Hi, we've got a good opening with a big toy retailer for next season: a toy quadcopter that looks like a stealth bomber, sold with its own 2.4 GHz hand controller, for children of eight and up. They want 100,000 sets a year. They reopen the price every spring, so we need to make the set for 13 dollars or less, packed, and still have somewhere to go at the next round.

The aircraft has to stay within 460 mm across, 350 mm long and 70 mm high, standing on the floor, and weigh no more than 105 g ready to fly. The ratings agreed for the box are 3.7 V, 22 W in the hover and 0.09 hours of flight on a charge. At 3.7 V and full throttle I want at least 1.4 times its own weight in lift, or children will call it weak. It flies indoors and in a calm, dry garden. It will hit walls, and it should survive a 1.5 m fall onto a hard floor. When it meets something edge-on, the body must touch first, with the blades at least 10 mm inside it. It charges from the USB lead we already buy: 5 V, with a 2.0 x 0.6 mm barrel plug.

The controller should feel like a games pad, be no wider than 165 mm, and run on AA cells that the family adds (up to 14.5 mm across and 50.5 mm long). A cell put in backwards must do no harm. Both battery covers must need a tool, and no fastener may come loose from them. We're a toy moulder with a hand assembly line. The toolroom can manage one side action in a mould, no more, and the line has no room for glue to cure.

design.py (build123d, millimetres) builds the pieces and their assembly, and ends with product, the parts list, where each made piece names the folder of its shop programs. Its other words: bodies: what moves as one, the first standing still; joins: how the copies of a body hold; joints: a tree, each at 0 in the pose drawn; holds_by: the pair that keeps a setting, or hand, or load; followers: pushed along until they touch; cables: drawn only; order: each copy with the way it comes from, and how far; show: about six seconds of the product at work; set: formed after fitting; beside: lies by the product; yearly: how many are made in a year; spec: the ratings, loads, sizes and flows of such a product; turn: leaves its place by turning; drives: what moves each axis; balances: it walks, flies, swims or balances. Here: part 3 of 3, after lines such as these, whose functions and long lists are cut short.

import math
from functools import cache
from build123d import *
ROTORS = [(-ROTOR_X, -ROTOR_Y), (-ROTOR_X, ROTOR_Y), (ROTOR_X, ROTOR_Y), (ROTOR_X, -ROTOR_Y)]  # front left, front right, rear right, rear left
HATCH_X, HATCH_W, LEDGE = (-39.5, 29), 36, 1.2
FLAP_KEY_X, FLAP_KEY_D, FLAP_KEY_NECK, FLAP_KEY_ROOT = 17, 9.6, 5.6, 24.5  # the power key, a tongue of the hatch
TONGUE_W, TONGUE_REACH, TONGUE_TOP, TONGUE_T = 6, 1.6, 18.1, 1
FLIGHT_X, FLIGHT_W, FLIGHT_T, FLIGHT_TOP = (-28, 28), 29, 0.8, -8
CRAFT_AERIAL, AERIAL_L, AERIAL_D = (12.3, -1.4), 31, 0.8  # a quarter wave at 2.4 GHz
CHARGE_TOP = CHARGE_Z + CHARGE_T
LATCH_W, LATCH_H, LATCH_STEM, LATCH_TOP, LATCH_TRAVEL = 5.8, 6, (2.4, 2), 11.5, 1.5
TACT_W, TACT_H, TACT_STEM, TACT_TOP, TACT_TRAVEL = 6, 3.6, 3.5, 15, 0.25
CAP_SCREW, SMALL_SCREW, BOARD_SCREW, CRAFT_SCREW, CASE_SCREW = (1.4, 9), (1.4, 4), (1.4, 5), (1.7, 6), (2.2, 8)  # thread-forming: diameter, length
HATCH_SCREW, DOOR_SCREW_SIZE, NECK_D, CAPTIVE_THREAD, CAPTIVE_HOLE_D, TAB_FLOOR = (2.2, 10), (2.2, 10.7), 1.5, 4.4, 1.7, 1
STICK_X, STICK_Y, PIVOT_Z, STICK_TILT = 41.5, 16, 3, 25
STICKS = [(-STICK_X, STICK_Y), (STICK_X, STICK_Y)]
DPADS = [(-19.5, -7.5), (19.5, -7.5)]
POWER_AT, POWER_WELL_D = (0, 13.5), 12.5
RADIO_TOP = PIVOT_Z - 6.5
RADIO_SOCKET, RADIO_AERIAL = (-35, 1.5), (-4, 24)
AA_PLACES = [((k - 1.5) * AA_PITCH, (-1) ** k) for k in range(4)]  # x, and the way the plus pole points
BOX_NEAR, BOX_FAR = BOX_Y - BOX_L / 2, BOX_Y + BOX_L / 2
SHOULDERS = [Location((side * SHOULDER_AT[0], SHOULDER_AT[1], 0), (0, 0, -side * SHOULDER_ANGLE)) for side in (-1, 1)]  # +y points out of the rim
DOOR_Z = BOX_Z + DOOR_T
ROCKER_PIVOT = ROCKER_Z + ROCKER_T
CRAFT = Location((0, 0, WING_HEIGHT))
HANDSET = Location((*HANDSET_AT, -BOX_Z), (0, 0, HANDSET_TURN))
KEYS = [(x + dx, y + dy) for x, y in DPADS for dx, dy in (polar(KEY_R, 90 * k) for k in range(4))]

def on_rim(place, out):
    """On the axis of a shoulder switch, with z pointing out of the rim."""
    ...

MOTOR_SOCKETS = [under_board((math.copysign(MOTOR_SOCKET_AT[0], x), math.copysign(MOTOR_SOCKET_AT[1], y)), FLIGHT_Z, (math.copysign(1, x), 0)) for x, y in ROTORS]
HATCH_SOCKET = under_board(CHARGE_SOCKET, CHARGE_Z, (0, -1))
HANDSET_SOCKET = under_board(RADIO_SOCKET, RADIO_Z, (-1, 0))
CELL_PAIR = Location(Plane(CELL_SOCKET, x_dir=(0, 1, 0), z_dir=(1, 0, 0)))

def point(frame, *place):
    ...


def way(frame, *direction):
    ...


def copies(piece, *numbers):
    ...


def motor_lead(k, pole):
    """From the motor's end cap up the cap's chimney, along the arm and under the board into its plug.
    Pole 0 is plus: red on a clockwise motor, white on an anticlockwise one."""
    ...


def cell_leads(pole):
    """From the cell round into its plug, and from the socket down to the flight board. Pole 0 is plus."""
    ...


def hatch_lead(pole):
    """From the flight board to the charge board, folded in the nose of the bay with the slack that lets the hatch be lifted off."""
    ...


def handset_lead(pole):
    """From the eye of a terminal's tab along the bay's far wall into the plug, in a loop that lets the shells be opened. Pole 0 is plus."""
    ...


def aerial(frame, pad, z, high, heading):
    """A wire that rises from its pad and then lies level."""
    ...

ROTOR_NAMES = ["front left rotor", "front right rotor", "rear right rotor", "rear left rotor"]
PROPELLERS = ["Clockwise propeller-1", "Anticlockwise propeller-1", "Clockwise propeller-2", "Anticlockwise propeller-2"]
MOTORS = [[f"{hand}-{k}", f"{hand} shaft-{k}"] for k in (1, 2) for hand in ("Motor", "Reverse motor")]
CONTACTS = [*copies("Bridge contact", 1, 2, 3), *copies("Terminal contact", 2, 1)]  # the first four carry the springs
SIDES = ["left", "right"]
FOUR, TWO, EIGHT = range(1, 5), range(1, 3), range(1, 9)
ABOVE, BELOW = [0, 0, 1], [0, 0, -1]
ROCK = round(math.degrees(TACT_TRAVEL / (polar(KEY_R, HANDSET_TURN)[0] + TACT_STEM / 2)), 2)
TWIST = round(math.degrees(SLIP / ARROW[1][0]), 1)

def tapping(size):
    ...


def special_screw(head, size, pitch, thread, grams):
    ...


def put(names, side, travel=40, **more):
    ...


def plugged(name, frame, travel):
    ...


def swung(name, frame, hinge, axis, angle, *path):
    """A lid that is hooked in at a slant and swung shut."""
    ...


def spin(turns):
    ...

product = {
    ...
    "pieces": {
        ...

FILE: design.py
        "Aircraft screw": tapping(CRAFT_SCREW),
        "Handset screw": tapping(CASE_SCREW),
        "Board screw": special_screw("washer head", BOARD_SCREW, 0.6, BOARD_SCREW[1], 0.13),
        "Hatch screw": special_screw("captive pan head", HATCH_SCREW, 1, CAPTIVE_THREAD, 0.3),
        "Door screw": special_screw("captive countersunk", DOOR_SCREW_SIZE, 1, CAPTIVE_THREAD, 0.25),
    },
    "bodies": {
        "frame": ["Frame-1"],
        **{name: [spindle, blades] for name, (_, spindle), blades in zip(ROTOR_NAMES, MOTORS, PROPELLERS)},
        **{f"{side} yoke": [f"Stick yoke-{k}"] for k, side in zip(TWO, SIDES)},
        **{f"{side} stick": [f"Stick lever-{k}", f"Stick cap-{k}"] for k, side in zip(TWO, SIDES)},
        **{f"{side} pad": [f"Direction pad-{k}"] for k, side in zip(TWO, SIDES)},
        **{f"{side} shoulder": [f"Shoulder stem-{k}", f"Shoulder button-{k}"] for k, side in zip(TWO, SIDES)},
        **{f"key {k}": [f"Key stem-{k}"] for k in EIGHT},
        "aircraft power": ["Hatch stem-1"],
        "handset power": ["Power stem-1", "Power button-1"],
    },
    "joins": [
        *[[spindle, blades, "press"] for (_, spindle), blades in zip(MOTORS, PROPELLERS)],
        *[[motor, holder, "press"] for k, (motor, _) in zip(FOUR, MOTORS) for holder in ("Frame-1", f"Motor cap-{k}")],
        *[[f"Motor cap-{k}", "Frame-1", "snap"] for k in FOUR],
        *[[f"Motor plug-{k}", f"Motor socket-{k}", "press"] for k in FOUR],  # held by its contacts and side latches
        *[[f"{name} plug-1", f"{name} socket-1", "press"] for name in ("Cell", "Hatch", "Handset")],  # held by their contacts
        *[[name, "Flight board-1", "solder"] for name in [*copies("Motor socket", *FOUR), *copies("Belly lamp", *TWO)]],
        *[[name, "Charge board-1", "solder"] for name in ("Charge socket-1", "Hatch switch-1", "Hatch socket-1")],
        *[[name, "Radio board-1", "solder"] for name in [*copies("Stick unit", *TWO), *copies("Key switch", *EIGHT), *copies("Shoulder switch", *TWO),
                                                         "Power switch-1", "Pilot lamp-1", "Handset socket-1"]],
        *[[f"{stem}-{k}", f"{top}-{k}", "press"] for stem, top in (("Stick lever", "Stick cap"), ("Shoulder stem", "Shoulder button")) for k in TWO],
        ["Power stem-1", "Power button-1", "press"],
        ["Cell pad-1", "Flight cell-1", "glue"],
        *[[name, "Rear shell-1", "stake"] for name in CONTACTS],
        *[[f"Cell spring-{k}", name, "solder"] for k, name in zip(FOUR, CONTACTS)],
    ],
    "joints": [
        *[{"name": name, "type": "hinge", "on": "frame", "moves": name, "at": point(CRAFT, *place, 0), "axis": ABOVE} for name, place in zip(ROTOR_NAMES, ROTORS)],
        # Sticks, keys and shoulder buttons keep no setting: the springs inside their units return them
        *[{"name": fore, "type": "hinge", "on": "frame", "moves": f"{side} yoke", "at": point(HANDSET, *place, PIVOT_Z), "axis": way(HANDSET, -1, 0, 0),
           "range": [-STICK_TILT, STICK_TILT], "holds_by": [f"Stick unit-{k}", f"Stick yoke-{k}"]} for k, side, place, fore in zip(TWO, SIDES, STICKS, ("throttle", "pitch"))],
        *[{"name": aside, "type": "hinge", "on": f"{side} yoke", "moves": f"{side} stick", "at": point(HANDSET, *place, PIVOT_Z), "axis": way(HANDSET, 0, 1, 0),
           "range": [-STICK_TILT, STICK_TILT], "holds_by": [f"Stick yoke-{k}", f"Stick lever-{k}"]} for k, side, place, aside in zip(TWO, SIDES, STICKS, ("yaw", "bank"))],
        # A pad rocks on its centre post, whose cap is the round boss between the arrows; the springs of its four switches level it
        *[{"name": f"{side} pad", "type": "ball", "on": "frame", "moves": f"{side} pad", "at": point(HANDSET, *place, ROCKER_PIVOT), "axis": ABOVE,
           "range": {"tilt": [-ROCK, ROCK], "lean": [-ROCK, ROCK], "turn": [-TWIST, TWIST]}, "holds_by": "hand"} for side, place in zip(SIDES, DPADS)],
        *[{"name": f"key {k}", "type": "slide", "on": "frame", "moves": f"key {k}", "at": point(HANDSET, *place, RADIO_TOP), "axis": BELOW,
           "range": [0, TACT_TRAVEL], "holds_by": [f"Key switch-{k}", f"Key stem-{k}"]} for k, place in zip(EIGHT, KEYS)],
        *[{"name": f"{side} shoulder", "type": "slide", "on": "frame", "moves": f"{side} shoulder", "at": point(on_rim(place, 0), 0, 0, 0), "axis": way(on_rim(place, 0), 0, 0, -1),
           "range": [0, TACT_TRAVEL], "holds_by": [f"Shoulder switch-{k}", f"Shoulder stem-{k}"]} for k, side, place in zip(TWO, SIDES, SHOULDERS)],
        # The hatch's power key bends 0.3 mm to press this stem, with 0.7 N besides the switch's own force; it is drawn at rest
        {"name": "aircraft power", "type": "slide", "on": "frame", "moves": "aircraft power", "at": point(CRAFT, FLAP_KEY_X, 0, CHARGE_TOP), "axis": BELOW,
         "range": [0, TACT_TRAVEL], "holds_by": ["Hatch switch-1", "Hatch stem-1"]},
        {"name": "handset power", "type": "slide", "on": "frame", "moves": "handset power", "at": point(HANDSET, *POWER_AT, RADIO_TOP), "axis": BELOW,
         "range": [0, LATCH_TRAVEL], "holds_by": ["Power switch-1", "Power stem-1"]},
    ],
    "followers": [{"joint": f"key {k}", "between": [f"Key stem-{k}", f"Direction pad-{(k + 3) // 4}"], "toward": -1} for k in EIGHT],
    # Direct drive, with 50 milliohm in cell, protection board and plug and 40 in each motor's leads and switch.
    # Hover: 23.5 g of thrust a rotor at 23,100 rpm, 1.24 mN m and 2 A, at two thirds of the pulse width; 1.3 W go into its coil.
    # Full throttle: 147 g in all at 28,900 rpm and 3 A a motor on a cell at 3.7 V, 170 g at 3.5 A on a full one; 1.55 and 1.8 times the weight.
    # Rated torque is that of 2.2 A; peak torque is that of the flight board's current limit.
    "drives": [{"joint": name, "by": motor, "rated": 0.0014, "peak": 0.003, "speed": 171000} for name, motor in zip(ROTOR_NAMES, MOTORS)],
    "beside": ["Rear shell-1"],

    # Aircraft, 3.7 V rail: the pouch cell (19.5 A), 5.4 A in a hover, 14 A at full throttle and 18.4 A for moments, by AWG 20 silicone leads and the XT30 pair to the flight board.
    #   Each motor hangs on this rail by its AWG 24 leads and 6.5 A plug, and is switched by a MOSFET with a 10 milliohm shunt in its source.
    #   A 3 A Schottky diode across each motor carries its current between the pulses, also with the rotor blocked.
    #   The controller reads each shunt, holds its motor under 4.6 A, and cuts all four when one stays at that limit for 0.3 s.
    # Aircraft, 3.0 V rail: regulator on the flight board, 60 mA, for controller, motion sensor, barometer and radio, behind a MOSFET latch.
    #   The power key in the hatch sets the latch by the yellow lead, and the next press drops it. Pull-down resistors then hold all four gates low, which stops the motors.
    #   The two lamps are soldered to the board and fed through the latch.
    # Charging, 5 V from the socket in the hatch, which stays shut: the charge board gives 370 mA to the 3.7 V rail by the red and black hatch leads.
    # Handset, 6 V rail: four AA cells in series, 50 mA, by the terminals' red and black leads and their plug to the radio board's polarity diode, resettable fuse and power switch.
    # Handset, 3.3 V rail: regulator on the radio board, for controller, radio, sticks, keys, lamp and buzzer, all soldered to it.
    "cables": [
        *[motor_lead(k, pole) for k in range(4) for pole in range(2)],
        *cell_leads(0), *cell_leads(1),
        *[hatch_lead(pole) for pole in range(3)],
        # quarter-wave aerials, each soldered at one end only
        aerial(CRAFT, CRAFT_AERIAL, FLIGHT_TOP, 2.8, (1, -0.1)), aerial(HANDSET, RADIO_AERIAL, RADIO_TOP, 5, (1, 0.25)),
        handset_lead(0), handset_lead(1),
    ],
    "order": [
        {"group": "flight board", "steps": [
            {"put": ["Flight board-1"]},
            put([*copies("Motor socket", *FOUR), *copies("Belly lamp", *TWO)], BELOW),
            put(copies("Damper", *FOUR), BELOW)]},
        {"group": "charge board", "steps": [
            {"put": ["Charge board-1"]},
            put(["Charge socket-1"], ABOVE),
            put(["Hatch switch-1", "Hatch stem-1"], ABOVE),
            put(["Hatch socket-1"], BELOW)]},
        {"group": "hatch", "steps": [
            {"put": ["Hatch-1"]},
            put(["@charge board"], BELOW),
            put(copies("Small screw", 5, 6), BELOW),
            plugged("Hatch plug-1", CRAFT * HATCH_SOCKET, 8)]},
        {"put": ["Frame-1"]},
        *[put(motor, BELOW) for motor in MOTORS],
        put(copies("Motor cap", *FOUR), BELOW),
        put(copies("Cap screw", *FOUR), ABOVE),
        put(["@flight board"], BELOW),
        put(copies("Board screw", *FOUR), BELOW),
        *[plugged(f"Motor plug-{k}", CRAFT * place, 12) for k, place in zip(FOUR, MOTOR_SOCKETS)],
        put(["Wing-1"], BELOW, 70),
        put(copies("Wing clamp", *FOUR), BELOW),
        put(copies("Small screw", *FOUR), BELOW),
        put(["Belly cover-1"], BELOW),
        put(copies("Aircraft screw", *TWO), BELOW),
        put(PROPELLERS, ABOVE),
        put(["Flight cell-1"], ABOVE),
        put(["Cell pad-1"], ABOVE),
        {"group": "cell plugs", "steps": [{"put": ["Cell socket-1"]}, put(["Cell plug-1"], way(CELL_PAIR, 0, 0, -1), 15)]},
        put(["@cell plugs"], ABOVE),
        swung("@hatch", CRAFT, (HATCH_X[0], 0, TONGUE_TOP), (0, -1, 0), 8, (2, 0, 0.1), (0, 0, 30)),
        put(["Hatch screw-1"], ABOVE),
        {"group": "radio board", "steps": [
            {"put": ["Radio board-1"]},
            *[put([f"Key switch-{k}", f"Key stem-{k}"], ABOVE) for k in EIGHT],
            *[put([f"Stick unit-{k}", f"Stick yoke-{k}", f"Stick lever-{k}"], ABOVE) for k in TWO],
            *[put([f"Shoulder switch-{k}", f"Shoulder stem-{k}"], BELOW) for k in TWO],
            put(["Power switch-1", "Power stem-1"], ABOVE),
            put(["Pilot lamp-1"], ABOVE),
            put(["Handset socket-1"], BELOW),
            put([*copies("Stick cap", *TWO), "Power button-1"], ABOVE),
            *[put([f"Shoulder button-{k}"], way(on_rim(place, 0), 0, 0, 1), 20) for k, place in zip(TWO, SHOULDERS)]]},
        {"group": "handset front", "steps": [
            {"put": ["Front shell-1"]},
            put(copies("Direction pad", *TWO), BELOW),
            put(["@radio board"], BELOW, 50),
            put(copies("Handset screw", *range(1, 6)), BELOW),
            plugged("Handset plug-1", HANDSET * HANDSET_SOCKET, 12)]},  # on the leads of the rear shell, which lies open beside it
        *[{"group": f"contact {k}", "steps": [{"put": [name]}, put([f"Cell spring-{k}"], way(HANDSET, 0, plus, 0), 10)]} for k, name, (_, plus) in zip(FOUR, CONTACTS, AA_PLACES)],
        {"group": "handset", "steps": [
            {"put": ["Rear shell-1"]},
            *[put([f"@contact {k}"], BELOW) for k in FOUR],
            put(CONTACTS[-1:], BELOW),
            put(["@handset front"], ABOVE),
            put(copies("Handset screw", *range(6, 10)), BELOW),
            put(["Left grip-1", "Right grip-1"], ABOVE),
            put(copies("Handset screw", *range(10, 14)), BELOW),
            put(copies("AA cell", *FOUR), BELOW),
            swung("Battery door-1", HANDSET, (0, BOX_NEAR, DOOR_Z), (-1, 0, 0), 5, (0, 3, -0.25), (0, 0, -20)),
            put(["Door screw-1"], BELOW)]},
        put(["@handset"], ABOVE, 80),
    ],
    "show": [
        {"move": {"handset power": LATCH_TRAVEL, "aircraft power": TACT_TRAVEL}, "seconds": 0.4},
        {"light": True, "move": {"aircraft power": 0}, "seconds": 0.3},
        {"move": {**spin(2), "throttle": STICK_TILT}, "seconds": 1.2, "steady": True},
        {"move": {**spin(7), "throttle": 0, "pitch": STICK_TILT}, "seconds": 1.4, "steady": True},
        {"move": {**spin(12), "pitch": 0, "bank": -STICK_TILT, "yaw": STICK_TILT}, "seconds": 1.4, "steady": True},
        {"move": {**spin(16), "bank": 0, "yaw": 0}, "seconds": 1.3, "steady": True},
    ],
    "spec": {"grams": 334, "volts": 3.7, "watts": 22, "run_hours": 0.09},
}
